Robotics laboratories and small integrators want a robot arm to use tools, handles and containers made for people. They need a right-hand, five-finger robotic hand that bolts to the arm and works from one cable. Dealers sell and support it, so a dealer must be able to replace a damaged finger with hand tools.

Typical work is to close on an object, build up force in about a second, hold it for minutes and let go. Use is indoors and dry. Buyers want to see and reach the drives, so the hand is delivered with its back open, but it must accept a screw-on back cover sold separately.

The arm ends in a 38 mm spigot, up to 12 mm long, with four M3 holes at 90°, 4 mm from its shoulder. Its cable has a five-pin GX12 plug with 24 V, ground and an RS485 pair.

| Target or limit | Value |
|---|---|
| Volume | 1,000 a year |
| Length, arm shoulder to longest fingertip | 240 mm at most |
| Width of palm | 90 mm at most |
| Mass, with back cover | 600 g at most |
| Force at each fingertip, closing | 10 N |
| Force at the thumb tip, bending | 15 N |
| Carrying | 5 kg bucket, handle over four hooked fingers |
| Loss of power | grip holds |
| Full travel of any digit, unloaded | 1.2 s at most |
| Fingertip returns to position | within 0.5 mm |
| Supply | 24 V, 48 W at most |
| Finger replacement | by a dealer, hand tools |
| Cost of parts and assembly | about €1,800, for a dealer price near €5,000 |

---

**What a fingertip asks of its drive**

The fingertip force sizes the hand. The bucket is milder: 50 N over four fingers is 12.5 N each, and with the handle as far out as the middle joint, 32 mm from the knuckle, that is 0.4 N m. Ten newtons at the tip of an open middle finger ask nearly three times as much, as the next section shows. Since a grip is built up quickly and then held, the drive needs high force for a second and none afterwards.

**Six drives for twelve joints**

A human-like grasp needs two joints in each finger and four in the thumb. One drive per joint would allow any pose, but a small servo actuator weighs about 32 g. Six more would add 192 g to a 540 g hand and break the 600 g limit. They would also double the dearest items, which the cost aim can't bear. So each finger has one drive, and the thumb has one to swing it across the palm and one to bend it.

Tendons could couple the joints, but they stretch and need retensioning, which is poor work for a dealer. I use rigid links. In each finger a coupling link runs from the knuckle bracket to the end segment. With the finger open, the end segment turns 1.875 times as fast as the first. Ten newtons, 42.4 mm beyond the middle joint, therefore ask 10 × (31.8 + 1.875 × 42.4) = 1.11 N m at the knuckle.

The rod pushes on a crank behind the knuckle. The crank's lever is 6.3 mm at both ends of the stroke and 8.0 mm in the middle, so the rod must give 1,113 / 6.3 = 177 N, or about 200 N with pin friction.

**Four drives side by side in the palm**

The 90 mm width leaves about 19 mm between knuckles. A drive with motor, gearbox and screw in line is only about 11 mm wide, which leaves room for frame ribs between the bays. Its tail bearing sits 79 mm behind the knuckle, and the hand still ends at 217.8 mm.

The drives lie towards the open back and the main board lies under them on the palm side. The frame is milled from 6061 plate. The rod's push pulls the knuckle bracket outwards and presses the tail towards the wrist, so the force loop closes within the frame and the shells stay out of it.

**A screw that pushes and then holds**

A catalogue unit of 105 N, 150 N at stall, falls short of 200 N, so the finger drives are our own, built round a bought gearmotor. An 8 × 20 mm coreless motor drives a 19:1 gearbox and a 2.5 mm trapezoidal screw of 0.55 mm lead. At 2.3 N mm per ampere, with gear and screw efficiencies of 0.8 and 0.33, it gives 119 N at its rated 0.9 A and 264 N at the 2 A limit. Unloaded, the rod moves at 16 mm/s and closes a finger in 0.62 s.

The screw's lead angle is 4.5° against a friction angle of 8.8°, so it can't be driven backwards. That saves a brake and lets the motor rest while the grip holds. A ball screw would waste less force but would let go when the power is cut.

The case is four short aluminium pieces, milled and broached, held by M1.2 screws. The push rod is nickel silver, and its tail is the nut.

**Pivots that must not rattle**

The levers are short, so play grows on its way to the tip. With 0.03 mm at each end of the coupling link and a lever of 3.1 mm when fully bent, the middle fingertip would wander 0.06 × 42.4 / 3.1 = 0.8 mm, over the 0.5 mm allowed. Two small extension springs inside each first segment hold the joints to one side of their play. They open the finger with 6.8 N mm or more, against 5.8 N mm of its own weight.

Pins are hardened 420 stainless, 2 mm across, and run greased in phosphor bronze. The rod's eye bears 200 / (2 × 2.5) = 40 MPa. Brackets, first links and end cores are 7075-T6. The coupling links are laser-cut stainless with reamed eyes.

**A thumb that swings, then bends**

The thumb turns through 75° on an upright 6 mm shaft at the heel of the palm. The swing drive lies across the heel. It only places the thumb, so a catalogue unit will do: 105 N on its least lever of 5.5 mm is 0.58 N m, or about 7 N sideways at the open tip, 84 mm out.

The bend drive lies inside the thumb base. Its rod turns the middle segment, and links carry the motion to the root and end joints. I estimate that 15 N at the tip asks 156 to 170 N of its rod, which has still to be tested. The same unit, geared down by 1.24, gives 130 N rated and 186 N at stall, and takes 0.95 s for its stroke. Much lower gearing would break the 1.2 s limit.

**Skin, rubber and a thousand hands a year**

Shells are injection moulded in PC-ABS. Printing would avoid the tools, but a thousand hands need four thousand first-segment shells alone, with clean outer faces. The walls along the pull are drafted, and each finger shell is moulded round a slide that forms its hollow. Pads and tips are pressed in nitrile rubber.

To hold down tool cost, all four fingers share one bracket, first link, end core, first shell and pad. Only the end shells and tips come in three lengths. The aluminium pieces are milled or turned from bar and plate, since forging or casting tools would not pay for parts this small at this volume.

**One socket, six leads**

The GX12 socket sits in a dish on the back of the wrist. The main board makes 8 V for the drives in three converters, and each drive has a four-core lead with its own fused header. The thumb's lead crosses close to the swing axis, so swinging the thumb hardly pulls it, and it is tied to the board after 54 mm of free length from its drive.

**Building it and changing a finger**

Each finger is built complete with its drive. Four fingers go into the frame from the back, the tail bar closes over their bearings, and the board follows. The frame is then dowelled to the wrist post, and the palm shell and thumb go on last.

Two screws hold each knuckle and two hold the tail bar. With the thumb swung out and the palm pad peeled back, a hex key reaches them all from the palm side. The plugs lie under the palm shell, though, so a full exchange means taking the hand off the arm and removing the thumb and shell.

**Check against the brief**

- Length: met, 217.8 mm. Palm width: met, 80.7 mm. Mass: met, 540 g with the cover.
- Arm and cable: met, with a 38 H7 bore 12 mm deep, four radial screw holes and a GX12 socket. Four screw holes take the back cover.
- Fingertip 10 N: to be tested. The force is there, but about 1.5 A with pin friction puts 1.52² × 2.6 = 6.0 W into a very small motor, against 2.1 W at its rating. It suits short pushes only, and the supplier has to confirm it.
- Thumb 15 N: to be tested. It lies above the drive's rated force and below stall, and the special gearing needs the supplier's agreement.
- Bucket: met by calculation for the finger drives, if the four fingers share it evenly. Each rod carries 400 / 6.3 = 63 N, well below the fingertip case. The wrist is to be tested under this load.
- Power loss: met by calculation for the fingers; to be tested on the bought thumb units.
- Travel time: met by calculation, 0.95 s for the slowest, if the geared unit is delivered as specified.
- Return to 0.5 mm: to be tested. The finger springs beat the weight by only 17%. The open tip also moves 111.3 / 6.3 = 17.7 mm for each millimetre of rod, so the rod's position must repeat within 0.028 mm, which the sensor's maker has still to confirm.
- 48 W: to be tested. It depends on the controller slowing the drives; I estimate that six blocked drives would otherwise draw 3.4 A.
- Finger replacement: met with hand tools, but slowly. Bonded shells and pressed pins mean that finger and drive are exchanged together.
- Cost: not costed. Six drives, shared finger parts, catalogue-based thumb units and moulded shells serve it, but it stays open until parts and assembly are priced against the €1,800.

Two other weak spots remain. The end segments are held on their cores by adhesive alone, and the thumb's lead bends about as tightly as it should, with no margin. Before release, the bond's pull-off strength must be worked out and tested, or a cross pin added, which isn't in the model yet. The lead needs a wider bow or a more flexible cable.

design.py (build123d, millimetres) builds the pieces and their assembly, and ends with product, the parts list, where each made piece names the folder of its shop programs. Its other words: bodies: what moves as one, the first standing still; joins: how the copies of a body hold; joints: a tree, each at 0 in the pose drawn; stops: copies that meet at the end of a range; loops: pins that close a linkage; couples: gears, screws, belts and cables; springs: their two ends; order: each copy with the way it comes from, and how far; show: about six seconds of the product at work; stands: false if it is held, hung or bolted down; mounted: what a wall, door or bench holds; part_of: the larger machine; carries: the load of its use; yearly: how many are made in a year; spec: the ratings, loads, sizes and flows of such a product; drives: what moves each axis; tools: tool points with their payload; harnesses: wires and cables with their ends, holds and runs, cut to length. Part 1 of 3:

FILE: design.py
"""Five-finger robot hand, right, with its back cover off: six linear actuators move twelve joints."""
import functools
import math
from bisect import bisect
from itertools import accumulate

from build123d import *

# The hand: z up from the flange face, x to the little finger, y out of the palm.
# Pieces of a digit: X along the segment from its pivot, Y to the side that grips, Z along the pivot.
# Rows of a skin: (along, across from, across to, low, high, fullness of the section).

# Fits and fasteners
PIN, PIN_TIGHT, PIN_RUN = 2, 0.02, 2.05  # the hole that a pivot pin is pressed into, and the one that runs on it
LINK_PIN, CRANK_PIN, JOINT_PIN, PLATE_PIN = 6.3, 9.6, 14, 16
BUSH_SEAT, BUSH_TIGHT, BUSH_LEAD = 2.8, 0.02, 0.1  # every pin runs greased in bronze, which is sized again once pressed in
FINGER_STEM, SWING_STEM = (1.3, 0.8, 0.4), (1.7, 1, 0.9)  # a pin's end that a spring hooks on: across, root of its groove, length of its head
STEM_LENGTH, HOOK_GROOVE = 1.8, 0.7  # that end's length, and its groove's width
STEM_LEAD = (1.7, 0.4)  # a cone behind the stem, across and long, leads the pin in stem first: the press never bears on a groove
SLEEVE, SLEEVE_TIGHT, SLEEVE_RUN, SLEEVE_BORE = 3, 0.02, 3.05, 2.1  # pivot sleeves of the thumb
LONG_SLEEVE, SHORT_SLEEVE, TIP_SLEEVE = 16.2, 12.9, 10.1
SEAT_WALL, FLUSH_NUT_HEAD = 1, 0.8  # a cover's wall under a screw's head or a nut
SEAT_REACH = SEAT_WALL + 0.05  # the sleeve and the nut's collar reach through it, so the screw clamps metal only
CLEAR = {1.2: 1.3, 1.6: 1.8, 2: 2.2, 2.5: 2.7, 3: 3.2}  # ISO 273, fine, but medium for M1.6
PITCH = {1.2: 0.25, 1.6: 0.35, 2: 0.4, 2.5: 0.45, 3: 0.5}
SHELL_SCREW, SHELL_SCREW_LENGTH, SHELL_PILOT, SHELL_SINK = 2, 8, 1.6, 3.3  # thread-forming
NUT_FLATS, NUT_THICK = 4, 1.6  # ISO 4032 M2
DRAFT, SHUT_OFF = 1, 4  # lean of a moulded wall, and of steel that shuts on steel beyond a shell's open edge

# Wrist
FLANGE_D, FLANGE_SHOWN, FLANGE_HIGH, SPIGOT_D = 49.3, 8.1, 15, 47
ARM_BORE, ARM_BORE_DEEP = 38, 12  # H7 seat of the arm's adapter
ARM_HOLE, ARM_SINK, ARM_SINK_DEEP, ARM_HOLE_Z = 3.5, 6, 3, 4
SHELL_CIRCLE, SHELL_GRIP, LUG_W = 42.6, 3, 4.4  # four screws up into the shells
DISH_RELIEF_Y, DISH_RELIEF_Z = -19.4, 11
POST_W, POST_Y, POST_TOP, POST_WINDOW = 26, (3, 12.5), 51.5, (-7, 7, 25, 39, 3.5)
POST_SCREW_X, POST_DOWEL_X, FOOT_BACK, FOOT_TOP, FOOT_ROW = 9.5, 3.5, -6.5, 20.5, -2.5
FRAME_SCREWS, FRAME_DOWELS = [(4.5, 45), (-4.5, 45), (10, 31.5), (-10, 31.5)], [(10, 39.5), (-10, 39.5)]  # frame to post
SOCKET_Z, SOCKET_Y, SOCKET_HOLE = 25.3, -19.5, 12.2  # GX12 panel hole
DISH = ((9.6, 8.4), (18, 11), 8)  # half axes at its floor and its mouth, depth
DISH_BLEND = 1.2

# Palm
WALL, PAD = 1.8, 1.2
WALL_BLEND = WALL / 2  # inside the palm shell, where its walls meet
PALM = [(FLANGE_SHOWN, -26, 26, -26, 26, 2), (18, -26, 26, -25.7, 25.9, 2), (27, -25.6, 25.8, -23.4, 24.5, 2.1),
        (37, -24.8, 25.2, -18.8, 22.3, (2.3, 2.5)), (43, -26, 26.8, -16.4, 21.8, (2.7, 3.2)),
        (48, -29.6, 31, -15, 22.6, (3.6, 4.4)), (53, -33.6, 35.4, -14.6, 23.6, (4.6, 5.5)),
        (60, -35.6, 37.6, -14.6, 24, (5, 5.5)), (76, -37.2, 39.4, -14.6, 23.6, 5), (84, -37.4, 40, -14.6, 22, 5),
        (96, -37.8, 41, -14.6, 16.2, 5), (106, -38.2, 41.8, -14.6, 14.7, 5), (121, -38.5, 42.2, -14.6, 14.3, 5),
        (128, -38.3, 42, -14.6, 13.8, 5), (135, -37.4, 41.4, -14.6, 13, 5)]
WRIST_TOP = 53
PAD_EDGE = [(-5, 53, 2), (35, 53, 6), (38.4, 80, 100), (40.4, 123.2, 2), (8, 126.4, 150), (-36.8, 125.7, 2), (-36.2, 97, 2), (-5, 97, 25)]
PAD_FROM_Y = 4
SCOOP = ((8.5, -18, 84, 10), (26, -6.5, 108, 33))  # hollow for the thumb: y, edge x, top z, corner radius
RUN_OUT_Y, RUN_OUT_EDGE = 9.2, ((-24.3, 80), (-41.1, 120))  # floor and foot (x, z) of a 45 degree bevel that clears the thumb, swung out and bent
THUMB_WINDOW = [(-32.8, 51, 5), (-11, 51, 2), (-11, 76, 2), (-32.8, 76, 2)]
COVER_HOLES, COVER_BOSS = [(-36.3, 121), (-34.6, 74.3), (39.9, 118), (35.4, 77)], 3.8
COVER_CATCHES, CATCH_NOTCH, FIN = [(-37.2, 103.3), (39.9, 94.7), (-35.2, 62.6)], 6, 3
COVER_LIPS, LIP_W, LIP_HIGH, LIP_Y = (-11, 20.5), 6, 0.4, -13.8  # on the wrist shell's rim, for the back cover; the tail bar lifts off over them
PALM_SCREWS = [(-16.3, 120), (20.7, 120)]
WRIST_SCREWS = [(-17.5, 47), (17.5, 47)]
FRAME_EDGE = [(-13, 35.5, 4), (-13, 28, 2), (-7, 28, 2), (-7, 39, 3.5), (7, 39, 3.5), (7, 28, 2), (13, 28, 2), (13, 35.5, 4),
              (32.6, 53, 4), (35.2, 60, 10), (37.2, 76, 0), (39.9, 116, 0), (39.8, 125.4, 0),
              (21, 127.4, 0), (2.5, 128.4, 0), (-16.4, 128.4, 0), (-36, 127.6, 0), (-36.2, 116, 0), (-35, 76, 0),
              (-33.2, 60, 10), (-31, 53, 4)]
FRAME_BACK, BEAM_BACK, BEAM_FROM, BOARD_Y = 3, 7, 114, 4
BEAM_X = (-34, 38.8)  # the beam's ends lap both side rails by 1.2 or more
TONGUE_Y = -2.3  # back of the frame's tongue on the wrist post
RIB_STEPS = ((70, -6.3), (103, -4.3), (113, TONGUE_Y), (123.5, -1.8), (130, -1.3))  # up to z, the ribs stand to y
BAY_W, BAY_FROM, RAIL = 13.8, -76.3, 1.7
BAR_EDGE = [(-32, 60.2, 0.8), (-32, 53.2, 1.5), (28.5, 53.2, 4), (31.6, 54.4, 0.8), (31.6, 58.6, 0.8)]
BAR_RIBS = [(16, 60), (0.8, 60.9), (-15.3, 60.8)]  # where the bar's upper edge meets the frame's ribs
BAR_LOBE = [(3, 0, 3.2), (1.2, 0.7, 1), (-1.2, 0.7, 1), (-3, 0, 3.2)]  # it rises in a lobe at each
BAR_THICK, BAR_SINK, BAR_THREAD, BAR_SCREWS = 4.8, (4.2, 4), 3.4, [(-14.8, 55), (15.6, 55)]
BAR_KEY_WAY, SHELL_KEY_WAY = 2, 2.8  # a hex key reaches the bar's and the knuckles' screws through the thumb bracket and under the pad
BAR_NIP, BAR_SEAT_W = 0.1, 3.5  # the frame's seats locate the tail bearings; the bar's are wider and shallower, and only clamp them
BOARD_X, BOARD_Z, NOTCH_X, NOTCH_W, NOTCH_TOP = (-33, 37), (82.5, 113.4), (-24.5, 9.8), 5, 89.4
HEADERS, INLET_AT = [(30.2, 109), (5.5, 97.5), (-1, 109), (-25.2, 109), (-13.1, 109), (28.8, 97.5)], (17, 108.2)  # by address
BOARD_TIES, TIE_SLOT, TIE_BRIDGE = [(-10.2, 85.6), (25, 85.6)], (1.4, 3.2), 3  # a slot on each side of a lead takes its tie
BOARD_THICK, BOARD_SCREWS = 1, [(-15.8, 87), (18.1, 87)]

# Fingers: knuckle x and z, fan angle, length of the end segment
FINGERS = {"index": (-26.2, 136.7, -2, 47), "middle": (-6.9, 137.1, 0, 50.4),
           "ring": (12.3, 136.6, 3, 47), "little": (31.6, 135.1, 6, 38)}
FIRST_LENGTH, FIRST_OPEN, END_OPEN, KNUCKLE_RANGE, MIDDLE_RANGE = 32, 8, 7, 76.6, 81.3
STROKE, OVERTRAVEL, ROD_Y = 10, 0.3, -6.3
COUPLER_ROOT, COUPLER_END = (5, 128), (4.8, 218)  # radius and angle on the bracket and on the end core
LINK_THICK, SLOT, FORK_W, FORK_GAP, FIRST_LINK_W = 2.5, 2.7, 6.4, 6.6, 9.6
EYE_R, HUB_R, SHANK_W = 2.1, 2.7, 2.5
BRACKET_HEAD, BRACKET_HEAD_W, BRACKET_Y, BRACKET_SLOT_END = (-8.7, -7.2), 16, (-3, 6.8), -5.6
BRACKET_FOOT, BRACKET_FOOT_Y, BRACKET_SCREWS = -21.5, (1, 4), (-13.4, -18.6)
WEB_Y, WEB_END, CRANK_SLOT_END = -3, 10, -2  # the web that joins the first link's cheeks
CORE_SLOT_END = 3.4
# Springs that pull: wire, outside, coils, free length, outside of the hooks. A hook bears 45% of the wire's strength at most.
FINGER_SPRING = (0.3, 2, 60, 21.4, 2)  # 1.2 to 3 N; a pair opens the finger with 6.8 N mm or more, against 5.8 of its weight
SPRING_AT, SPRING_Z = (4, -4.7), 3.95  # one on each side pulls from a pin in the first link's web to the end core's pin
SPRING_STEP, SPRING_STEP_R = (2, -1.9), 2  # the cheeks are cut down to the web beside them
CORE_STEP_X, SPRING_FLOOR = -2.5, 2.9  # the end core's eye is stepped to the same floor, so springs and pins run clear of the shell
PIVOT_COLLAR, PIVOT_COLLAR_Z = 4, (4.9, JOINT_PIN / 2)  # the press's anvil reaches the link through the shell; a collar then fills the hole
FIRST_SKIN = [(-7, -9.4, 7.2, 7.1, 4), (3, -9.7, 7.2, 7.1, 3.2), (16, -9.7, 6.8, 7.2, 2.7), (28, -9.1, 6.2, 7, 2.9), (39, -8.4, 5.6, 6.6, 3.2)]
FIRST_ROOM = [(-9, -8.1, 5.5, 5.85, 3.8), (41, -7.2, 4, 5.38, 3.7)]
PAD_SUNK, PAD_PROUD, FIRST_PAD_SUNK, FIRST_PAD_PROUD = 0.5, 0.4, 0.35, 0.55
FIRST_PAD_EDGE = [(1.8, -12, 0), (36, -12, 0), (34.6, -5.6, 2), (26, -3.5, 4), (22, 9, 0), (10.8, 9, 0), (8.5, -2, 6)]
OVAL = (20.4, 24, 12)  # white back of the first segment: middle, length, width
END_MOUTH = [(-6, -12, 1), (3.5, -12, 1), (0.2, -0.4, 4.8), (6.2, 2.4, -1.2), (8.8, 9.6, 1), (-6, 9.6, 1)]
TANG, TANG_END, TANG_PLAY = (-2.9, 1.5), 17, 0.06
TIP_LENGTH = {47: 16.5, 50.4: 16.5, 38: 13.5}  # rubber on the back, by the length of the end segment

# Finger actuator; places along it are measured back from the front of its case
ROD_D, ROD_FLATS, ROD_PLAY, ROD_OUT, ROD_THREAD, ROD_THREAD_DEEP = 5, 4, 0.03, 1.3, 3, 4.3
ROD_END_D, ROD_END_NECK, ROD_END_LENGTH, ROD_END_STUD, ROD_END_BEVEL, ROD_END_RELIEF = 4.4, 4.2, 8.2, 3.5, 1, (2.3, 1)
CASE_W, CASE_DEEP, CASE_CORNER, NOSE_STEP, NOSE_CORNER, NOSE_BLEND = 10.8, 13.2, 1.6, 1, 0.8, 2
CAP_END, NOSE_END, GEAR_END, MOTOR_END, SENSOR_END = 4, 19.6, 24, 55.5, 60.3
SENSOR_PROUD = 0.2  # the force sensor's block stands out from the case
GROOVE_FROM, GROOVE_PITCH, GROOVES, GROOVE_W, GROOVE_ROOT = 35, 1.65, 7, 0.7, (0.2, 1.9)
CASE_SCREW, CASE_THREAD, CAP_THREAD, CAP_NOTCH = 1.2, 3.2, 2.6, 0.9
HATCH, HATCH_W, HATCH_CORNER = (46.2, 52.6), 6.4, 1.5  # the lead and the force sensor's wires are soldered through it
LEAD_D, GROMMET_LIP, FILM = 2.3, 0.6, (6, 5, 0.1)
CASE_SCREWS, CAP_SCREWS = [(-3.8, -3.8), (3.8, -3.8), (4.1, 3.1), (-4.1, 3.1)], [(-3.1, -3.1), (3.1, -3.1), (3.1, 5.5), (-3.1, 5.5)]
GEARBOX, GEARBOX_D, MOTOR_D, MOTOR_LENGTH = (19.5, 32.5), 8, 8, 20
GEAR_LUG_W, GEAR_LUG_REACH, GEAR_LUG_LENGTH, GEAR_LUG_R = 4, 4.6, 2, 1  # lugs on the gearbox bear its thrust on the ring and key it
GEAR_LUGS, GEAR_LUG_PLAY, GEAR_NIP = (0, 180, 270), 0.05, 0.02  # they stand proud of their pockets, so the case screws clamp the gearbox
SCREW_D, SCREW_LEAD, SCREW_SPAN, NUT_LENGTH, ROD_BORE = 2.5, 0.55, (3.4, 19.4), 6, 2.6  # trapezoidal and greased; the rod's tail is its nut
MOTOR_VOLTS, MOTOR_AMPS, TORQUE_CONSTANT = 8, (0.9, 2), 2.3  # rated current and the bridge's limit, N mm an ampere
GEAR_RATIO, GEAR_EFFICIENCY, SCREW_EFFICIENCY = 19, 0.8, 0.33  # 4.5 degrees of lead under 8.8 of friction: the screw locks itself
STRIP, STRIP_W, STRIP_THICK = (CAP_END, 19), 3.3, 0.5  # position sensor, bonded into the bare housing, flush with its front
STRIP_LEDGE, STRIP_GLUE, WIPER_WAY = 5.2, 0.1, 2.4  # it lies in a groove, on a ledge at each side of the wiper's way
WIPER, WIPER_SEAT = (15.2, 17.2), 2  # its wiper sits in a notch of the rod, 0.9 short of the cap at the stop
WIPER_W, WIPER_RAMP = 2, 0.6  # the sprung contact rides up a ramp onto the track, and is drawn pressed down
DRIVER, DRIVER_W, DRIVER_THICK, DRIVER_WAY, THROAT_W, LEAD_AT = (24.3, 52.3), 7, 0.8, (4.3, 7), 5.4, 48.2
MOTOR_PADS_X, SENSOR_PADS_X = 2.1, -1.05  # wire pads on the driver board
TAIL_X, TAIL_D, TAIL_W, TAIL_WAY = -79, 12, 3, 6  # spherical plain bearing, from the knuckle
RING_W, TAIL_SEAT_W = TAIL_W - 0.04, 3.1  # the ring lies on its seat's flank towards the wrist, which takes the thrust
BALL_D, BALL_W, TAIL_STUD = 6, 4, 3

# Thumb
SWING_AT, SWING_DRAWN, SWING_RANGE = (-20.5, 17), 117, (90, 165)
SWING_CRANK, SWING_SLOT, SWING_ROD_Z, SWING_TAIL = (8.4, 157), 172, 66, (30, 14)
SWING_SPRING = (0.6, 3.8, 46, 33.6, 3)  # 5.4 to 14.3 N: 32 N mm or more, against 30 of the thumb's weight
SWING_ANCHOR, SWING_SPRING_Z = (24, 16.8), 58.6
HUB_D, HUB_Z, CRANK_Z, BLOCK_W, BLOCK_EYE_R = 10, (57, 70), (60.8, 70), 11, 3
HUB_WINDOW, HUB_WINDOW_AT = (5, 3), (-0.5, -2.5, 63.5)  # an oval in the hub's side, between its bushes
ROOT_W, ROOT_SLOT_W, ROOT_SLOT_FLOOR = 12.9, 8.1, (3.2, 110)  # over the block's thrust bosses; its slot for the spring
CAP_D, CAP_THICK, CAP_BEVEL, END_FLOAT = 9.6, 1.3, 0.7, 0.1
SHAFT_D, SHAFT_PLAY, SHAFT_TIGHT, COLLAR_D = 6, 0.015, 0.02, 8
BUSH_D, BUSH_LENGTH = 8, 4  # sintered bush, sold oversize for an H7 bore
SHELF_Z, TAIL_LUG_Z, TAIL_STEP = (POST_TOP, 56.5), (55.6, 63), (20, 60.2)  # thumb bracket
SHELF_BACK, SHELF_END = 3.8, 26  # the tail bar's screw has room to back out behind the shelf
ANCHOR_BAY = (-10, 2.4, -3.2, 10, 2.6)  # cut out of the bracket's step round the swing spring's pin
SHOULDER, SHOULDER_SUNK = 10, 4  # the tail screw's shoulder stands in a close counterbore, which takes the bending off its thread
BEND_AT, BEND_OPEN, BEND_RANGE = (10.5, 58.5), 38.5, 38  # with the two coupled joints, the tip sweeps 66.6 degrees
BASE_LENGTH, MID_LENGTH, THUMB_TIP_LENGTH, MID_OPEN, THUMB_TIP_OPEN = 54, 22, 23, -14, 4
MID_RANGE, THUMB_TIP_RANGE = 50, 28.8
LONG_LINK_ROOT, LONG_LINK_END = (8.2, 80), (6.1, 246)
SHORT_LINK_ROOT, SHORT_LINK_END = (4.2, 93), (7.2, 245)
BEND_CRANK, BEND_TAIL, SPACER_AT = (11.8, 256.5), (4.6, -9), (45, 4.3)
LONG_LINK_Z, LONG_LINK_THICK, PLATE_Z, PLATE_THICK = 5.6, 0.8, 6.5, 1.5
MID_WEB, MID_FORK_FROM = [(1.5, -15), (1.5, -4), (10, -6.5), (10, -15)], 14  # the middle core's web and fork
TIP_CORE_W, THUMB_TANG, THUMB_TANG_END, TIP_SLOT = 6.4, (-4.6, 1.4), 16, ((5, -12), (-0.2, -3.6), (7.4, 4))
SHORT_CASE = (30, 21, 10.8)  # thumb actuator, the motor beside the screw
SHORT_PINS, SHORT_ROD, SHORT_EYE_W, SHORT_OUTLET = 44, 18, 5.8, (20, 17.2)  # eye to eye when retracted, rod, tail eye, lead
BEND_GEARING = 1.24  # geared down from 13 mm a second to the thumb's 70 degrees a second, for the bend only
SHORT_FORCE, SHORT_SPEED, SHORT_AMPS = (105, 150), 13, 1.4  # N rated and at stall, mm a second, current at the rated force
SPACER_D, SPACER_BORE, SPACER_PLAY = 4.2, 3.1, 0.05  # shoulder and spacers that set the plates apart and centre the actuator
# Torsion springs that open the thumb: wire, coil radius, whole coils, pitch, degrees wound up, tips of the legs from the pivot
ROOT_SPRING = (0.8, 2.3, 8, 0.84, 80, ((7.35, -7.85), (3.1, 4.1)))  # 45 N mm or more, against 29 of the thumb's weight
TIP_SPRING = (0.35, 1.9, 3, 0.37, 55, ((3.9, 0.76), (-9, -1.3)))  # 3.6 N mm or more
BEND_LEVER, SWING_LEVER = 13, 5.5  # the least travel of each rod for a radian of its joint
COVER_SKIN = [(-5, -12.5, 6, 10, 5), (1, -14.6, 10.4, 10.1, 4.8), (10, -16.9, 13.2, 10, 4.4), (26, -18.8, 12.6, 10, 4.4),
              (43, -19.6, 10.7, 10.1, 5.4), (52, -19.2, 9, 10.1, 5.8), (60, -18.2, 7.6, 10.1, 5.8)]
COVER_EDGE = [(0, 0, 3.4), (-1, -22, 1), (56, -22, 1), (56.4, -17.2, 0.6), (47.4, -12.4, -3.6), (52.6, -0.9, -5.9), (49, 5.5, 1),
              (48.4, 16, 1), (14.5, 16, 1), (6.2, 6.2, -2.9)]
COVER_RIB, COVER_RIB_HIGH = [(9.5, 1.6, 1), (26, 17, 20), (43, -4, 1), (26.4, 19.1, -20)], 0.3  # along each side, from the root to the cheek
COVER_WALL, COVER_SCREWS, COVER_SCREW_SEAT, COVER_SCREW_LENGTH = 1.3, [(0.1, -11.6), (42.4, -16.4)], 8.4, 14
MID_SKIN = [(-8, -19, 7, 10, 5), (2.5, -17, 5.8, 9.8, 4.8), (5.5, -16.1, 5, 9.4, 4.1), (10, -14.7, 3.6, 8.1, 3.2), (16, -13.1, 2.9, 7.1, 3.1),
            (28, -10.8, 2.4, 6.7, 3.1)]
MID_EARS = [(22, -11.9, 3.8, 6.9, 4.2), (28, -10.8, 4, 6.7, 4.4)]  # beyond the pad, the cheeks fill out round the end joint
MID_WALL, CHEEK_END, EAR_FROM, MID_NECK_X, MID_NECK_W = 1.6, 5.4, 17.9, 5, 9.2
EAR_SHUT_OFF = (EAR_FROM, 3.5), (MID_LENGTH, 4.3)  # the room between the ears ends on this line, just outside their skin
MID_EDGE = [(-1, -1, 5.2), (-2.4, -11.2, 4), (2, -12, 3), (7.2, -13.7, -1), (10, -20, 1), (21, -20, 1), (24.2, -6.6, -2),
            (MID_LENGTH, -0.4, 3.5), (17.4, 8, 1), (8.6, 9, 1), (6.3, 3.4, -1)]
MID_PAD_EDGE = [(11, -19, 0), (20.3, -19, 0), (20, -7, 3), (16.4, -1.4, 4), (18.6, 9, 0),
                (8, 9, 0), (7.8, 2.4, 2), (6.4, -0.8, 3), (8, -5, 4), (7.4, -10, 4)]
THUMB_TIP_SKIN = [(0, -10.2, 3.6, 6.6, 3.8), (8, -8.6, 4.2, 6.4, 3.4), (15, -6.8, 4.5, 6, 3.2), (THUMB_TIP_LENGTH, -5.8, 4.2, 5.7, 3)]


def polar(radius, angle, about=(0, 0)):
    return about[0] + radius * math.cos(math.radians(angle)), about[1] + radius * math.sin(math.radians(angle))


CRANK = polar(math.hypot(STROKE / 2, ROD_Y), math.degrees(math.atan2(ROD_Y, -STROKE / 2)) - FIRST_OPEN)
ROD_X = -STROKE / 2 - ROD_END_LENGTH
TAIL_AT = ROD_X - ROD_OUT - TAIL_X
TAIL_SEAT_X = TAIL_X + (TAIL_SEAT_W - RING_W) / 2
ROD_LENGTH = ROD_OUT + GEARBOX[0] - OVERTRAVEL  # going in, the rod stops on the gearbox's face
FLATS_LENGTH = ROD_OUT + CAP_END + STROKE + OVERTRAVEL  # going out, the ends of its flats stop on the cap
EAR_W, SPACER_LENGTH = (FORK_W - SLOT) / 2, PLATE_Z - SHORT_EYE_W / 2 - SPACER_PLAY
SOCKET_PINS = [polar(2.7, 126 + 72 * k) for k in range(5)]
CASE_FRONT = CASE_DEEP - CASE_W / 2
ROD_FORCE = [amps * TORQUE_CONSTANT * GEAR_RATIO * GEAR_EFFICIENCY * SCREW_EFFICIENCY * math.tau / SCREW_LEAD
             for amps in MOTOR_AMPS]  # 119 N rated, 264 N at the limit; 10 N at a fingertip takes 115 to 200
ROD_SPEED = 1000 * MOTOR_VOLTS / TORQUE_CONSTANT / GEAR_RATIO * SCREW_LEAD / math.tau  # 16 mm a second
POST_MID, SHAFT_TOP = sum(POST_Y) / 2, HUB_Z[1] + END_FLOAT
SWING_REACH, ANCHOR_REACH = CRANK_Z[1] - SWING_SPRING_Z, SWING_SPRING_Z - SHELF_Z[0]  # both pins are pressed in until their plain ends are flush
FOOT_SCREWS = [(side * POST_SCREW_X, y) for y in (POST_MID, FOOT_ROW) for side in (1, -1)]
SHELL_SPOTS = [polar(SHELL_CIRCLE / 2, angle) for angle in (45, 135, 225, 315)]
BLOCK_LINK_AT = polar(LONG_LINK_ROOT[0], LONG_LINK_ROOT[1] + BEND_OPEN, BEND_AT)
SHORT_LINK_AT = polar(*SHORT_LINK_ROOT, (BASE_LENGTH, 0))
COVER_SLEEVES = [(0, 0), SPACER_AT]
PLATE_HOLES = [((0, 0), SLEEVE_RUN), ((BASE_LENGTH, 0), SLEEVE_RUN), (SPACER_AT, SLEEVE), (BEND_TAIL, SLEEVE), (SHORT_LINK_AT, PIN)]
CHEEK_SLEEVES = [(0, 0), polar(*LONG_LINK_END)]


# Frames

def spot(place, *point):
    return tuple((place * Pos(*point)).position)


def way(place, *point):
    return tuple((place * Pos(*point)).position - place.position)


def aimed(start, goal):
    """A frame in the plane of a linkage, at one pivot with X towards the other."""
    return Pos(*start) * Rot(Z=math.degrees(math.atan2(goal[1] - start[1], goal[0] - start[0])))


def hook_ends(sizes, stem, pins):
    """Where the wire of a spring's hooks passes behind two pins."""
    out, line = (stem[1] + sizes[0]) / 2, aimed(*pins)
    return spot(line, -out, 0)[:2], spot(line, math.dist(*pins) + out, 0)[:2]


def at_depth(y):
    """The plane across the palm at y, seen from the back of the hand."""
    return Plane.XZ.offset(-y)


KNUCKLES = [Pos(x, 0, z) * Rot(Y=fan) * Plane((0, 0, 0), (0, 0, 1), (-1, 0, 0)).location for x, z, fan, _ in FINGERS.values()]
BAYS = [Location((x, z), -fan) for x, z, fan, _ in FINGERS.values()]
BRACKET_SEATS = [knuckle * Pos(x, BEAM_BACK) * Rot(X=-90) for knuckle in KNUCKLES for x in BRACKET_SCREWS]
FIRST = Rot(Z=FIRST_OPEN)
END = FIRST * Pos(FIRST_LENGTH, 0) * Rot(Z=END_OPEN)
COUPLER_PINS = polar(*COUPLER_ROOT), spot(END, *polar(*COUPLER_END))[:2]
FINGER_HOOKS = hook_ends(FINGER_SPRING, FINGER_STEM, (spot(FIRST, *SPRING_AT)[:2], COUPLER_PINS[1]))

SWING = Pos(*SWING_AT) * Rot(Z=SWING_DRAWN)
BASE = SWING * Plane.XZ.location * Pos(*BEND_AT) * Rot(Z=BEND_OPEN)
ROOT_SLOT = Plane.XZ.location * Pos(*BEND_AT) * Rot(Z=BEND_OPEN + ROOT_SLOT_FLOOR[1]) * Pos(ROOT_SLOT_FLOOR[0], 0)
MID = Pos(BASE_LENGTH, 0) * Rot(Z=MID_OPEN)
TIP = MID * Pos(MID_LENGTH, 0) * Rot(Z=THUMB_TIP_OPEN)
LONG_LINK_PINS = polar(*LONG_LINK_ROOT), spot(MID, *polar(*LONG_LINK_END))[:2]
SHORT_LINK_PINS = SHORT_LINK_AT, spot(TIP, *polar(*SHORT_LINK_END))[:2]
BEND_PINS = BEND_TAIL, spot(MID, *polar(*BEND_CRANK))[:2]
SWING_PINS = SWING_TAIL, spot(SWING, *polar(*SWING_CRANK))[:2]
SWING_HOOKS = hook_ends(SWING_SPRING, SWING_STEM, (SWING_ANCHOR, SWING_PINS[1]))
BEND_CASE = BASE * aimed(*BEND_PINS)
SWING_CASE = Pos(Z=SWING_ROD_Z) * aimed(*SWING_PINS)
BEND_EYE = BEND_CASE * Pos(math.dist(*BEND_PINS), 0)
SWING_EYE = SWING_CASE * Pos(math.dist(*SWING_PINS), 0)
BOARD = Plane((0, BOARD_Y, 0), (-1, 0, 0), (0, 1, 0)).location
SOCKET = at_depth(SOCKET_Y).location * Pos(0, SOCKET_Z)
OUTLET = Pos(0, CASE_FRONT, -LEAD_AT) * Rot(X=-90)
FROM_BASE = (Align.CENTER, Align.CENTER, Align.MIN)
FROM_TOP = (Align.CENTER, Align.CENTER, Align.MAX)


# Outlines

def lobes(*circles):
    """The face inside a band laid anticlockwise round circles (x, y, r); a negative r is a hollow, 0 a corner."""
    lines, edges = [], []
    for (x0, y0, r0), (x1, y1, r1) in zip(circles, circles[1:] + circles[:1]):
        out = math.degrees(math.atan2(y1 - y0, x1 - x0) - math.acos((r0 - r1) / math.hypot(x1 - x0, y1 - y0)))
        lines.append((polar(r0, out, (x0, y0)), polar(r1, out, (x1, y1)), out))
    for (x, y, r), before, after in zip(circles, lines[-1:] + lines, lines):
        if r:
            turn = (after[2] - before[2]) % 360 - (360 if r < 0 else 0)
            edges.append(Edge.make_three_point_arc(before[1], polar(r, before[2] + turn / 2, (x, y)), after[0]))
        edges.append(Edge.make_line(after[0], after[1]))
    face = Face(Wire(edges))
    return face if face.normal_at().Z > 0 else -face


def outline(corners):
    """The face inside corners (x, y, radius), listed anticlockwise."""
    circles = []
    for before, (x, y, r), after in zip(corners[-1:] + corners, corners, corners[1:] + corners[:1]):
        come = math.atan2(y - before[1], x - before[0])
        turn = (math.atan2(after[1] - y, after[0] - x) - come + math.pi) % math.tau - math.pi
        r = math.copysign(r, turn)
        circles.append((*polar(r / math.cos(turn / 2), math.degrees(come + turn / 2) + 90, (x, y)), r))
    return lobes(*circles)


def window(x0, x1, y0, y1, radius=0):
    return outline([(x0, y0, radius), (x1, y0, radius), (x1, y1, radius), (x0, y1, radius)])


def drafted(circles, grows=False, angle=DRAFT):
    """A prism along Z on lobes, which tapers both ways from a parting at z = 0; one that is taken away grows instead."""
    slope = math.tan(math.radians(angle)) * (1 if grows else -1)
    return Solid.make_loft([Pos(Z=z) * lobes(*[(x, y, r + slope * abs(z)) for x, y, r in circles]).outer_wire() for z in (-12, 0, 12)], ruled=True)


def beyond(edge, side):
    """Where the room in a half shell of the thumb ends: just outside its edge, on faces that lean enough for the mould to shut on them."""
    return Pos(Z=-2 * side) * drafted([(x, y, r + 0.7) for x, y, r in edge], angle=SHUT_OFF)


def blind_hole(d, deep, tapped=False):
    """What a drill, and a tap after it, take away below z = 0; the drill goes two pitches further than the tap."""
    r, floor = ((d - PITCH[d]) / 2, deep + 2 * PITCH[d]) if tapped else (d / 2, deep)
    with BuildPart() as hole:
        with BuildSketch(Plane.XZ):
            Polygon((0, 0), (0, -floor - r * math.tan(math.radians(20))), (r, -floor), (r, 0), align=None)
        revolve(axis=Axis.Z)
        if tapped:
            Cylinder(d / 2, deep, align=FROM_TOP)
    return hole.part


# Skins

def section(x, y0, y1, z0, z1, above, below, slope, side, sunk, spans):
    """The outline across X at x. Fullness 2 is an ellipse, 6 nearly square; both halves lean in from z = 0 by slope, the draft."""
    y, half, mid, edges = (y0 + y1) / 2, (y1 - y0) / 2, -side * sunk, []
    for high, power in ((z1 - mid, above), (z0 - mid, below)):
        lean = slope * abs(high)
        turns = [k * math.pi / 400 for k in range(401)]
        rise = [abs(math.sin(t)) ** (2 / power) if 0 < k < 400 else 0 for k, t in enumerate(turns)]
        fine = [(x, y + (half - lean * r) * math.copysign(abs(math.cos(t)) ** (2 / power), math.cos(t)), mid + high * r) for t, r in zip(turns, rise)]
        run = [0, *accumulate(map(math.dist, fine, fine[1:]))]
        spots = [(bisect(run, s := run[-1] * k / spans) - 1, s) for k in range(1, spans)]
        inner = [[a + (b - a) * (s - run[i]) / (run[i + 1] - run[i]) for a, b in zip(fine[i], fine[i + 1])] for i, s in spots]
        ways = [Vector(0, -lean, sign * high).normalized() * (run[-1] / spans) for sign in (1, -1)]
        edges.append(Edge.make_spline([Vector(*p) for p in (fine[0], *inner, fine[-1])], ways, parameters=list(range(spans + 1)), scale=False))
    return Wire([edges[side < 0], Edge.make_line((x, y0, mid), (x, y1, mid))] if side else edges)


def even(rows, count):
    """Rows at even steps, on curves that pass through the given ones and never overshoot them."""
    steps = [math.hypot(b[0] - a[0], max(abs(v - u) for u, v in zip(a[1:5], b[1:5]))) for a, b in zip(rows, rows[1:])]
    rates = [[(v - u) / h for u, v in zip(a, b)] for a, b, h in zip(rows, rows[1:], steps)]
    slopes = [rates[0], *([2 * p * q / (p + q) if p * q > 0 else 0 for p, q in zip(a, b)] for a, b in zip(rates, rates[1:])), rates[-1]]
    out = []
    for i in range(count):
        s, k = i * sum(steps) / (count - 1), 0
        while k < len(steps) - 1 and s > steps[k]:
            s, k = s - steps[k], k + 1
        t, h = s / steps[k], steps[k]
        out.append([(1 + 2 * t) * (1 - t) ** 2 * a + t * (1 - t) ** 2 * h * p + t * t * (3 - 2 * t) * b + t * t * (t - 1) * h * q
                    for a, b, p, q in zip(rows[k], rows[k + 1], slopes[k], slopes[k + 1])])
    return out


def body(rows, wall=0, dome=0, side=0, past=0, count=10, spans=10, at=Plane.XY):
    """A smooth solid along X through rows, or what lies a wall inside it (outside, if negative). dome rounds the far end over
    that depth; side keeps one half; past carries it beyond its open ends and its parting."""
    rows = [(*r[:5], *(r[5] if isinstance(r[5], tuple) else (r[5], r[5]))) for r in rows]
    near = [(rows[max(k - 1, 0)], rows[min(k + 1, len(rows) - 1)]) for k in range(len(rows))]
    rows = [[r[0], *(r[i] + wall * math.hypot(1, (b[i] - a[i]) / (b[0] - a[0])) * (1 if i % 2 else -1) for i in range(1, 5)), *r[5:]]
            for r, (a, b) in zip(rows, near)]
    rows[0][0] -= past
    if dome:
        x, y0, y1, z0, z1, *full = rows.pop()
        y = (y0 + y1) / 2
        rows += [[x - dome * (1 - math.sqrt(1 - f * f)), y + (y0 - y) * f, y + (y1 - y) * f, z0 * f, z1 * f, *full]
                 for f in (1, 0.95, 0.85, 0.7, 0.5, 0.3, 0.12)]
    else:
        rows[-1][0] += past
    return Solid.make_loft([at * section(*r, math.tan(math.radians(1.5)), side, past, spans) for r in even(rows, count)])


def limb(rows, wall=0, **form):
    """The skin of a digit, alike on both sides: rows are (along, back, front, half width, fullness)."""
    return body([(x, y0, y1, -w, w, n) for x, y0, y1, w, n in rows], wall, **form)


@functools.cache
def palm_skin(wall, side):
    return body(PALM, wall, side=side, past=1 if wall > 0 else 0, count=30, spans=22, at=Plane((0, 0, 0), (0, 0, 1), (0, 1, 0)))


# Wrist and palm

def make_wrist_flange():
    with BuildPart() as flange:
        Cylinder(FLANGE_D / 2, FLANGE_SHOWN, align=FROM_BASE)
        Cylinder(SPIGOT_D / 2, FLANGE_HIGH, align=FROM_BASE)
        Cylinder(ARM_BORE / 2, ARM_BORE_DEEP, align=FROM_BASE, mode=Mode.SUBTRACT)
        rims = flange.edges().filter_by(GeomType.CIRCLE).group_by(Axis.Z)
        chamfer(rims[0] + rims[-1], 0.4)
        with BuildSketch(Plane.XY.offset(DISH_RELIEF_Z)):
            add(window(-FLANGE_D, FLANGE_D, -FLANGE_D, DISH_RELIEF_Y))
        extrude(amount=FLANGE_HIGH, mode=Mode.SUBTRACT)
        with PolarLocations(FLANGE_D / 2, 4), Locations(Pos(Z=ARM_HOLE_Z) * Rot(Y=90)):
            CounterBoreHole(ARM_HOLE / 2, ARM_SINK / 2, ARM_SINK_DEEP, 8)
        with Locations(*SHELL_SPOTS), Locations(Rot(X=180)):
            CounterBoreHole(CLEAR[SHELL_SCREW] / 2, SHELL_SINK / 2, FLANGE_HIGH - SHELL_GRIP)
        with Locations(*[Pos(x, y, ARM_BORE_DEEP) * Rot(X=180) for x, y in FOOT_SCREWS]):
            Cylinder(CLEAR[3] / 2, FLANGE_HIGH, align=FROM_TOP, mode=Mode.SUBTRACT)
            Cone(0, 3.36, 3.36, align=FROM_TOP, mode=Mode.SUBTRACT)  # ISO 10642 M3
        with Locations((0, POST_MID, FLANGE_HIGH)), GridLocations(2 * POST_DOWEL_X, 0, 2, 1):
            Hole(PIN / 2)
    return flange.part


def make_wrist_post():
    with BuildPart() as post:
        with BuildSketch(at_depth(POST_Y[1])):
            add(window(-POST_W / 2, POST_W / 2, FLANGE_HIGH, POST_TOP))
            add(window(*POST_WINDOW), mode=Mode.SUBTRACT)
        extrude(amount=POST_Y[1] - POST_Y[0])
        extrude(at_depth(POST_Y[0]) * window(-POST_W / 2, POST_W / 2, FLANGE_HIGH, FOOT_TOP), POST_Y[0] - FOOT_BACK)
        with Locations(*[(x, y, FOOT_TOP) for x, y in FOOT_SCREWS[2:]]):
            Hole(3 / 2)
        for end in (Pos(0, POST_MID, FLANGE_HIGH) * Rot(X=180), Pos(0, POST_MID, POST_TOP)):
            with Locations(end), GridLocations(2 * POST_SCREW_X, 0, 2, 1):
                add(blind_hole(3, 8, tapped=True), mode=Mode.SUBTRACT)
            with Locations(end), GridLocations(2 * POST_DOWEL_X, 0, 2, 1):
                add(blind_hole(PIN_RUN, 4), mode=Mode.SUBTRACT)
        with Locations(*from_palm(FRAME_SCREWS, POST_Y[1])):
            Hole(3 / 2)
        with Locations(*from_palm(FRAME_DOWELS, POST_Y[1])):
            Hole(PIN_RUN / 2)
    return post.part


def tail_seat(x, width):
    """The seat of an actuator's tail bearing and the way for its stud, in a knuckle's frame."""
    with BuildPart() as seat:
        with Locations(Pos(x, ROD_Y) * Rot(Y=90)):
            Cylinder(TAIL_D / 2, width)
            Cylinder(TAIL_WAY / 2, 50)
    return seat.part


def cover_boss(x, z, grow=0):
    """A boss for the back cover's screw or catch, which runs out into the side wall."""
    return lobes((x, z, COVER_BOSS / 2 + grow), (x + math.copysign(8, x), z, COVER_BOSS / 2 + grow))


def make_palm_frame():
    with BuildPart() as frame:
        extrude(at_depth(FRAME_BACK) * outline(FRAME_EDGE), FRAME_BACK)
        reach = BAY_W / 2 + RAIL
        rails = [(*spot(bay, across, along)[:2], 0) for bay, across, along in
                 ((BAYS[0], -reach, -100), (BAYS[-1], reach, -100), (BAYS[-1], reach, 0), (BAYS[0], -reach, 0))]
        for top, y in RIB_STEPS:
            with BuildSketch(at_depth(0)):
                add(outline(FRAME_EDGE))
                add(outline(rails), mode=Mode.INTERSECT)
                add(window(-50, 50, WRIST_TOP, top), mode=Mode.INTERSECT)
            extrude(amount=-y)
        with BuildSketch(at_depth(0)):  # the tongue on the wrist post
            add(outline(FRAME_EDGE))
            add(window(-50, 50, 0, WRIST_TOP), mode=Mode.INTERSECT)
        extrude(amount=-TONGUE_Y)
        with BuildSketch(at_depth(BEAM_BACK)):  # the beam under the knuckle brackets
            add(outline(FRAME_EDGE))
            add(window(*BEAM_X, BEAM_FROM, 140), mode=Mode.INTERSECT)
        extrude(amount=BEAM_BACK - FRAME_BACK)
        with BuildSketch(at_depth(BOARD_Y)):
            with Locations(*BOARD_SCREWS):
                Rectangle(8, 4)
        extrude(amount=BOARD_Y - FRAME_BACK)
        with BuildSketch(at_depth(BRACKET_FOOT_Y[1])):
            with Locations(*BAYS):
                add(window(-BAY_W / 2, BAY_W / 2, BAY_FROM, 0, 3.1))
        extrude(amount=20, mode=Mode.SUBTRACT)
        for x, z in COVER_HOLES:
            extrude(at_depth(0) * cover_boss(x, z, 0.35), 10, both=True, mode=Mode.SUBTRACT)
        with BuildSketch(at_depth(0)), Locations(*COVER_CATCHES):  # notches for the back cover's catches
            RectangleRounded(CATCH_NOTCH, CATCH_NOTCH, 2.2)
        extrude(amount=10, both=True, mode=Mode.SUBTRACT)
        with Locations(*KNUCKLES):
            add(tail_seat(TAIL_SEAT_X, TAIL_SEAT_W), mode=Mode.SUBTRACT)
        with Locations(*BRACKET_SEATS):
            Hole(CLEAR[2.5] / 2, 4)
        with Locations(*from_palm(FRAME_SCREWS, FRAME_BACK)):
            Hole(CLEAR[3] / 2)
        with Locations(*from_palm(FRAME_DOWELS, FRAME_BACK)):
            Hole(PIN / 2)
        with Locations(*from_palm(WRIST_SCREWS, FRAME_BACK)):
            CounterBoreHole(CLEAR[SHELL_SCREW] / 2, SHELL_SINK / 2, FRAME_BACK - TONGUE_Y - SHELL_GRIP)
        with Locations(*from_palm(BAR_SCREWS, FRAME_BACK)):
            CounterBoreHole(CLEAR[2] / 2, BAR_SINK[0] / 2, BAR_SINK[1])
        with Locations(*from_palm(PALM_SCREWS, BEAM_BACK)):
            add(blind_hole(2, 5.5, tapped=True), mode=Mode.SUBTRACT)
        with Locations(*from_palm(BOARD_SCREWS, BOARD_Y)):
            add(blind_hole(1.6, 4, tapped=True), mode=Mode.SUBTRACT)
    return frame.part


def from_palm(points, y):
    """Frames at points (x, z) and depth y, whose z looks out of the palm."""
    return [Pos(x, y, z) * Rot(X=-90) for x, z in points]


def make_tail_bar():
    with BuildPart() as bar:
        crest = [(x + across, z + up, r) for x, z in BAR_RIBS for across, up, r in BAR_LOBE]
        extrude(at_depth(ROD_Y - BAR_NIP) * outline(BAR_EDGE + crest), BAR_THICK)
        with Locations(*KNUCKLES):
            add(tail_seat(TAIL_X, BAR_SEAT_W), mode=Mode.SUBTRACT)
        with Locations(*from_palm(BAR_SCREWS, ROD_Y - BAR_NIP)):
            add(blind_hole(2, BAR_THREAD, tapped=True), mode=Mode.SUBTRACT)
    return bar.part


def run_out(wall):
    """What is taken off the palm's edge above the thumb, or the same a wall deeper."""
    with BuildPart() as hollow:
        for rise in (0, 16):
            with BuildSketch(at_depth(RUN_OUT_Y + rise - wall)):
                (_, low), (_, high) = RUN_OUT_EDGE
                add(outline([(-58, low, 0), *[(x + rise + wall / 2, z, 0) for x, z in RUN_OUT_EDGE], (-58, high, 0)]))
        loft(ruled=True)
    return hollow.part


def scoop(wall):
    """The hollow in the palm that the thumb swings in, or the same a wall deeper."""
    with BuildPart() as hollow:
        for y, edge, top, radius in SCOOP:
            with BuildSketch(at_depth(y - wall)):
                foot = THUMB_WINDOW[0][1] + 1 - y / 20 + wall
                add(outline([(-60, foot, 0), (edge + wall / 2, foot, 0), (edge + wall / 2, top + wall / 3, radius), (-60, top + wall / 3, 0)]))
        loft(ruled=True)
        add(run_out(wall))
    return hollow.part


def shell_lugs(side):
    """The lugs inside a shell that the screws from the flange go into."""
    with BuildPart() as lugs:
        for x, y in SHELL_SPOTS:
            if y * side > 0:
                lug = window(x - LUG_W / 2 - 6 * (x < 0), x + LUG_W / 2 + 6 * (x > 0), FLANGE_HIGH + 0.1, FLANGE_HIGH + LUG_W - 0.1)
                extrude(at_depth(y - side * LUG_W / 2) * lug, -side * 11, taper=-0.5)
    return lugs.part


def shell_pilots():
    with BuildPart() as pilots:
        with Locations(*[(x, y, FLANGE_HIGH - 1) for x, y in SHELL_SPOTS]):
            Cylinder(SHELL_PILOT / 2, 6.5, align=FROM_BASE)
    return pilots.part

@functools.cache
def palm_shell_outside():
    with BuildPart() as outside:
        add(palm_skin(0, 1))
        add(scoop(0), mode=Mode.SUBTRACT)
        extrude(at_depth(SCOOP[0][0] - 3) * outline(THUMB_WINDOW), -25, taper=-DRAFT, mode=Mode.SUBTRACT)
        floor, half = BRACKET_HEAD[0] + 0.1, BRACKET_HEAD_W / 2 + 0.3
        crest = [(*spot(bay, across, along)[:2], 0) for bay in BAYS  # a fin stands between each two fingers
                 for across, along in ((-half - 0.5, floor + FIN), (-half, floor), (half, floor), (half + 0.5, floor + FIN))]
        crest = [(-50, 108, 0), (-36.4, 131, 0), (-35, 131, 0), *crest[1:-1], (40.2, 129.6, 0), (50, 129, 0), (50, 150, 0), (-50, 150, 0)]
        extrude(at_depth(-1) * outline(crest), -20, taper=-0.6, mode=Mode.SUBTRACT)
        with Locations(*from_palm(PALM_SCREWS, BEAM_BACK + 1.5)):
            Cone(2.2, 2.4, 10, align=FROM_BASE, mode=Mode.SUBTRACT)
            Cylinder(CLEAR[2] / 2, 4, mode=Mode.SUBTRACT)
        with Locations(*BRACKET_SEATS, *from_palm(BAR_SCREWS[1:], POST_Y[1])):  # the bar's other screw lies behind the thumb's window
            Cone(SHELL_KEY_WAY / 2 - 0.2, SHELL_KEY_WAY / 2, 12, align=FROM_BASE, mode=Mode.SUBTRACT)
    return outside.part


@functools.cache
def palm_shell_room():
    with BuildPart() as room:
        add(palm_skin(WALL, 1))
        add(scoop(WALL), mode=Mode.SUBTRACT)
        fillet(room.edges(Select.NEW), WALL_BLEND)
        under = [(*spot(bay, across, BRACKET_HEAD[0] - 1.6)[:2], 0) for bay, across in zip(BAYS, (-20, 0, 0, 20))]
        extrude(at_depth(BEAM_BACK + 0.3) * outline([*under, (52, 150, 0), (-50, 150, 0)]), -12, taper=-DRAFT, mode=Mode.SUBTRACT)
        fillet(room.edges(Select.NEW).filter_by_position(Axis.Y, BEAM_BACK + 1, 30), WALL_BLEND)
        for x, z in COVER_HOLES + COVER_CATCHES:
            extrude(at_depth(0) * cover_boss(x, z), -24, taper=-0.6, mode=Mode.SUBTRACT)
        with Locations(*from_palm(COVER_HOLES, -0.5)):
            Cylinder(SHELL_PILOT / 2, 5, align=FROM_BASE)
        with Locations(*from_palm(PALM_SCREWS, BEAM_BACK)):
            Cone(3.4, 3.6, 10, align=FROM_BASE, mode=Mode.SUBTRACT)
        add(shell_lugs(1), mode=Mode.SUBTRACT)
    return room.part


def make_palm_shell():
    with BuildPart() as shell:
        add(palm_shell_outside())
        add(palm_shell_room(), mode=Mode.SUBTRACT)
        add(shell_pilots(), mode=Mode.SUBTRACT)
    return shell.part


def palm_pad_outside():
    with BuildPart() as outside:
        add(palm_skin(-PAD, 1))
        extrude(at_depth(PAD_FROM_Y) * outline(PAD_EDGE), -25, mode=Mode.INTERSECT)
        add(run_out(-PAD), mode=Mode.SUBTRACT)
    return outside.part


def palm_pad_seat():
    with BuildPart() as seat:
        add(palm_skin(0, 1))
        add(run_out(0), mode=Mode.SUBTRACT)
    return seat.part


def make_palm_pad():
    with BuildPart() as pad:
        add(palm_pad_outside())
        add(palm_pad_seat(), mode=Mode.SUBTRACT)
    return pad.part


def dish(wall):
    """The dish round the socket, or the same a wall deeper."""
    floor, mouth, deep = DISH
    with BuildPart() as hollow:
        for (a, b), y in ((floor, SOCKET_Y), (mouth, SOCKET_Y - deep)):
            with BuildSketch(at_depth(y + wall)), Locations((0, SOCKET_Z)):
                Ellipse(a + wall * 0.5, b + wall * 0.7)
        loft(ruled=True)
    return hollow.part


def wrist_shell_outside():
    with BuildPart() as outside:
        add(palm_skin(0, -1))
        split(bisect_by=Plane(Pos(Z=WRIST_TOP + 0.1) * Rot(X=0.6)), keep=Keep.BOTTOM)
        split(bisect_by=Plane(Pos(Z=FLANGE_SHOWN + 0.02) * Rot(X=-0.6)))
        with BuildSketch(at_depth(LIP_Y)), Locations(*[(x, WRIST_TOP) for x in COVER_LIPS]):
            Rectangle(LIP_W, 2 * LIP_HIGH)
        extrude(amount=-2, taper=-DRAFT)
        add(dish(0), mode=Mode.SUBTRACT)
        fillet(outside.edges().sort_by_distance((0, SOCKET_Y - DISH[2], FLANGE_HIGH))[0], DISH_BLEND)
        with Locations(SOCKET):
            Cylinder(SOCKET_HOLE / 2, 6, mode=Mode.SUBTRACT)
    return outside.part


def wrist_shell_room():
    with BuildPart() as room:
        add(palm_skin(WALL, -1))
        add(dish(WALL), mode=Mode.SUBTRACT)
        add(shell_lugs(-1), mode=Mode.SUBTRACT)
        with Locations(at_depth(TONGUE_Y)), Locations(*WRIST_SCREWS):
            Cone(2, 2.4, 13, align=FROM_BASE, mode=Mode.SUBTRACT)
            Cylinder(SHELL_PILOT / 2, 12)
    return room.part


def make_wrist_shell():
    with BuildPart() as shell:
        add(wrist_shell_outside())
        add(wrist_shell_room(), mode=Mode.SUBTRACT)
        add(shell_pilots(), mode=Mode.SUBTRACT)
    return shell.part


def make_main_board():
    with BuildPart() as board:
        with BuildSketch(Plane.XY.offset(BOARD_THICK).location * Rot(Y=180)):
            (left, right), (low, high) = BOARD_X, BOARD_Z
            notches = [(x + side * NOTCH_W / 2, z, 1) for x in NOTCH_X for side, z in ((-1, low), (-1, NOTCH_TOP), (1, NOTCH_TOP), (1, low))]
            add(outline([(left, low, 1), *notches, (right - 3, low, 1), (right, high, 1), (left, high, 1)]))
            with Locations(*BOARD_SCREWS):
                Circle(CLEAR[1.6] / 2, mode=Mode.SUBTRACT)
            with Locations(*BOARD_TIES), GridLocations(TIE_BRIDGE + TIE_SLOT[0], 0, 2, 1):
                SlotOverall(*TIE_SLOT[::-1], rotation=90, mode=Mode.SUBTRACT)
        extrude(amount=BOARD_THICK)
    return board.part


# Fingers

def make_knuckle_bracket():
    (under, top), (back, front) = BRACKET_HEAD, BRACKET_Y
    with BuildPart() as bracket:
        extrude(lobes((0, 0, HUB_R), (*polar(*COUPLER_ROOT), EYE_R), (top, front, 0), (top, back, 0)), FORK_W / 2, both=True)
        extrude(window(BRACKET_SLOT_END, 10, -10, 10), SLOT / 2, both=True, mode=Mode.SUBTRACT)
        extrude(window(under, top, back, front), BRACKET_HEAD_W / 2, both=True)
        extrude(window(BRACKET_FOOT, under, back, BRACKET_FOOT_Y[1]), BAY_W / 2 - 0.05, both=True)
        arch = window(BRACKET_FOOT - 10, under - 0.6, -5.4, 5.4, 3.5)  # room for the actuator's nose
        extrude(at_depth(BRACKET_FOOT_Y[0]) * arch, 10, mode=Mode.SUBTRACT)
        Hole(BUSH_SEAT / 2)
        with Locations(polar(*COUPLER_ROOT)):
            Hole(PIN / 2)
        with Locations(*[Pos(x, 0) * Rot(X=90) for x in BRACKET_SCREWS]):
            Hole(2.5 / 2)
    return bracket.part


def make_first_link():
    with BuildPart() as link:
        extrude(lobes((0, 0, HUB_R), (-4.9, -1.1, -2.1), (*CRANK, EYE_R), (*SPRING_AT, 1.7), (10, -4, -2.1), (28.6, -4, -2.1),
                      (FIRST_LENGTH, 0, 2.4)), FIRST_LINK_W / 2, both=True)
        extrude(outline([(-12, WEB_Y, 0), (WEB_END, WEB_Y, 0), (WEB_END, -12, 0), (40, -12, 0), (40, 8, 0), (-12, 8, 0)]),
                FORK_GAP / 2, both=True, mode=Mode.SUBTRACT)
        extrude(window(-12, CRANK_SLOT_END, -12, 0), SLOT / 2, both=True, mode=Mode.SUBTRACT)
        for side in (1, -1):
            extrude(Pos(Z=side * SPRING_FLOOR) * window(SPRING_STEP[0], 14, -12, SPRING_STEP[1], SPRING_STEP_R), side * 3, mode=Mode.SUBTRACT)
        with Locations((0, 0), CRANK, SPRING_AT, (FIRST_LENGTH, 0)):
            Hole(PIN / 2)
    return link.part


def flat_link(pins, thick, eye, shank, hole):
    """A link with an eye at each end and a waisted shank."""
    length, blend = math.dist(*pins), 4
    off = shank / 2 + blend
    neck = math.sqrt((eye + blend) ** 2 - off ** 2) + 0.1
    with BuildPart() as link:
        extrude(lobes((0, 0, eye), (neck, -off, -blend), (length - neck, -off, -blend),
                      (length, 0, eye), (length - neck, off, -blend), (neck, off, -blend)), thick)
        with Locations((0, 0), (length, 0)):
            Hole(hole / 2)
    return link.part


def make_coupling_link():
    return flat_link(COUPLER_PINS, LINK_THICK, EYE_R, SHANK_W, BUSH_SEAT)


def make_end_core():
    back, front = TANG
    with BuildPart() as core:
        extrude(lobes((0, 0, 2.4), (*polar(*COUPLER_END), EYE_R), (3, back - 4, -4), (TANG_END - 1, back + 1, 1),
                      (TANG_END - 1, front - 1, 1), (4, front + 4, -4)), FORK_W / 2, both=True)
        extrude(window(-10, CORE_SLOT_END, -10, 10), SLOT / 2, both=True, mode=Mode.SUBTRACT)
        for side in (1, -1):
            extrude(Pos(Z=side * SPRING_FLOOR) * window(-10, CORE_STEP_X, -10, 10), side * 3, mode=Mode.SUBTRACT)
        Hole(BUSH_SEAT / 2)
        with Locations(polar(*COUPLER_END)):
            Hole(PIN / 2)
    return core.part


def tube(d, bore, length, lead=0):
    """Along z from 0, with a lead-in on its outside at both ends."""
    with BuildPart() as part:
        Cylinder(d / 2, length, align=FROM_BASE)
        if lead:
            chamfer(part.edges().filter_by(GeomType.CIRCLE), lead)
        Hole(bore / 2)
    return part.part


def make_ear_bush():
    return tube(BUSH_SEAT + BUSH_TIGHT, PIN_RUN, EAR_W, BUSH_LEAD)


def make_eye_bush():
    return tube(BUSH_SEAT + BUSH_TIGHT, PIN_RUN, LINK_THICK, BUSH_LEAD)


def pivot_collar_outside():
    return stack((PIVOT_COLLAR - 0.06, *PIVOT_COLLAR_Z))


def pivot_collar_hole():
    return stack((PIN, *PIVOT_COLLAR_Z))


def make_pivot_collar():
    with BuildPart() as collar:
        add(pivot_collar_outside())
        add(pivot_collar_hole(), mode=Mode.SUBTRACT)
    return collar.part


def pull_spring(sizes, hooks):
    """Along z from 0, with both hooks in the plane XZ."""
    wire, outside, *_, hook = sizes
    radius, length = (hook - wire) / 2, math.dist(*hooks)
    end = [(hook / 2, 1.6 * radius), (outside / 2, 1.6 * radius + 2 * wire)]
    wall = end + [(r, length - z) for r, z in end[::-1]]
    with BuildPart() as spring:
        with BuildSketch(Plane.XZ):
            Polygon(*wall, *[(r - wire, z) for r, z in wall[::-1]], align=None)
        revolve(axis=Axis.Z)
        with Locations(Plane.XZ), Locations((0, radius), (0, length - radius)):
            Torus(radius, wire / 2)
        Cylinder(outside, length, align=FROM_BASE, mode=Mode.INTERSECT)
    return spring.part


def make_finger_spring():
    return pull_spring(FINGER_SPRING, FINGER_HOOKS)


def make_rod_end():
    with BuildPart() as end:
        with BuildSketch():
            (root, relief), shoulder, stud, r = ROD_END_RELIEF, -ROD_END_LENGTH, -ROD_END_LENGTH - ROD_END_STUD, ROD_END_D / 2
            Polygon((stud, 0), (EYE_R, 0), (EYE_R, r - ROD_END_BEVEL), (EYE_R - ROD_END_BEVEL, r), (shoulder, r), (shoulder, root / 2),
                    (shoulder - relief, root / 2), (shoulder - relief, ROD_THREAD / 2), (stud + (ROD_THREAD - root) / 2, ROD_THREAD / 2),
                    (stud, root / 2), align=None)
        revolve(axis=Axis.X)
        for side in (1, -1):
            extrude(Pos(Z=side * LINK_THICK / 2) * window(-ROD_END_NECK, 5, -5, 5), side * 3, mode=Mode.SUBTRACT)
        Hole(BUSH_SEAT / 2)
    return end.part


@functools.cache
def first_pad_zone():
    """Where the rubber lies on the first segment: all round, but for the oval on its back."""
    middle, length, width = OVAL
    with BuildPart() as zone:
        extrude(outline(FIRST_PAD_EDGE), 10, both=True)
        ends = [(middle - length / 2, width / 2 + 0.4, 5.2), (middle + length / 2, width / 2 - 0.5, 4.8)]
        oval = [(x, -half, r) for x, half, r in ends] + ends[::-1]
        extrude(at_depth(-2) * outline(oval), 12, mode=Mode.SUBTRACT)
    return zone.part


def first_pad_seat():
    return limb(FIRST_SKIN, FIRST_PAD_SUNK, past=1)


def first_pad_outside():
    with BuildPart() as outside:
        add(limb(FIRST_SKIN, -FIRST_PAD_PROUD))
        add(first_pad_zone(), mode=Mode.INTERSECT)
    return outside.part


def make_finger_pad():
    with BuildPart() as pad:
        add(first_pad_outside())
        add(first_pad_seat(), mode=Mode.SUBTRACT)
    return pad.part


def first_shell_outside():
    with BuildPart() as outside:
        add(limb(FIRST_SKIN))
        extrude(lobes((-5, -12, 0), (37.6, -12, 0), (FIRST_LENGTH, -0.6, 4), (28.5, 4.6, -1.2), (23.6, 9, 0), (9.2, 9, 0),
                      (7, 5.6, -1.2), (0, -0.6, 5)), 10, both=True, mode=Mode.INTERSECT)
        add(first_pad_zone() - first_pad_seat(), mode=Mode.SUBTRACT)
        with Locations((0, 0), (FIRST_LENGTH, 0)):
            Hole(PIVOT_COLLAR / 2)
    return outside.part


def first_shell_room():
    with BuildPart() as room:
        add(limb(FIRST_ROOM, count=3))
        with BuildSketch(Plane.YZ.offset(FIRST_ROOM[0][0])):  # square corners for the crank
            add(window(-8.4, 0, -5.2, 5.2, 0.4))
        with BuildSketch(Plane.YZ.offset(17)):
            add(window(-4.8, 0, -4.9, 4.9, 0.4))
        loft(ruled=True)
    return room.part


def make_first_shell():
    with BuildPart() as shell:
        add(first_shell_outside())
        add(first_shell_room(), mode=Mode.SUBTRACT)
    return shell.part


def tip_zone(length):
    """Where the rubber lies on an end segment: over the tip, and down the side that grips."""
    with BuildPart() as zone:
        extrude(outline([(length - TIP_LENGTH[length], -10, 0), (length + 2, -10, 0), (length + 2, 10, 0), (11.5, 10, 0), (8, -1.4, 2.5),
                         (length - TIP_LENGTH[length] - 0.6, -2, 4.8)]), 10, both=True)
    return zone.part


@functools.cache
def tip_seat(length):
    return limb([(1, -6.4, 5, 5.4, 3.2), (12, -5.6, 4.4, 4.9, 3), (length - 19, -4.6, 3.8, 4.5, 2.8), (length - 4, -3.2, 2.2, 3.2, 2.6)], dome=3, count=22)


def fingertip_outside(length):
    with BuildPart() as outside:
        add(limb([(5, -6.8, 6, 6.3, 3), (length - 27, -6, 5.2, 5.7, 2.8), (length - 20, -5.9, 6.2, 6, 2.7), (length - 11, -5.4, 5.2, 5.5, 2.7),
                  (length, -4.7, 3.4, 4.6, 2.7)], dome=3.6, count=30))
        add(tip_zone(length), mode=Mode.INTERSECT)
    return outside.part


def fingertip(length):
    with BuildPart() as tip:
        add(fingertip_outside(length))
        add(tip_seat(length), mode=Mode.SUBTRACT)
    return tip.part
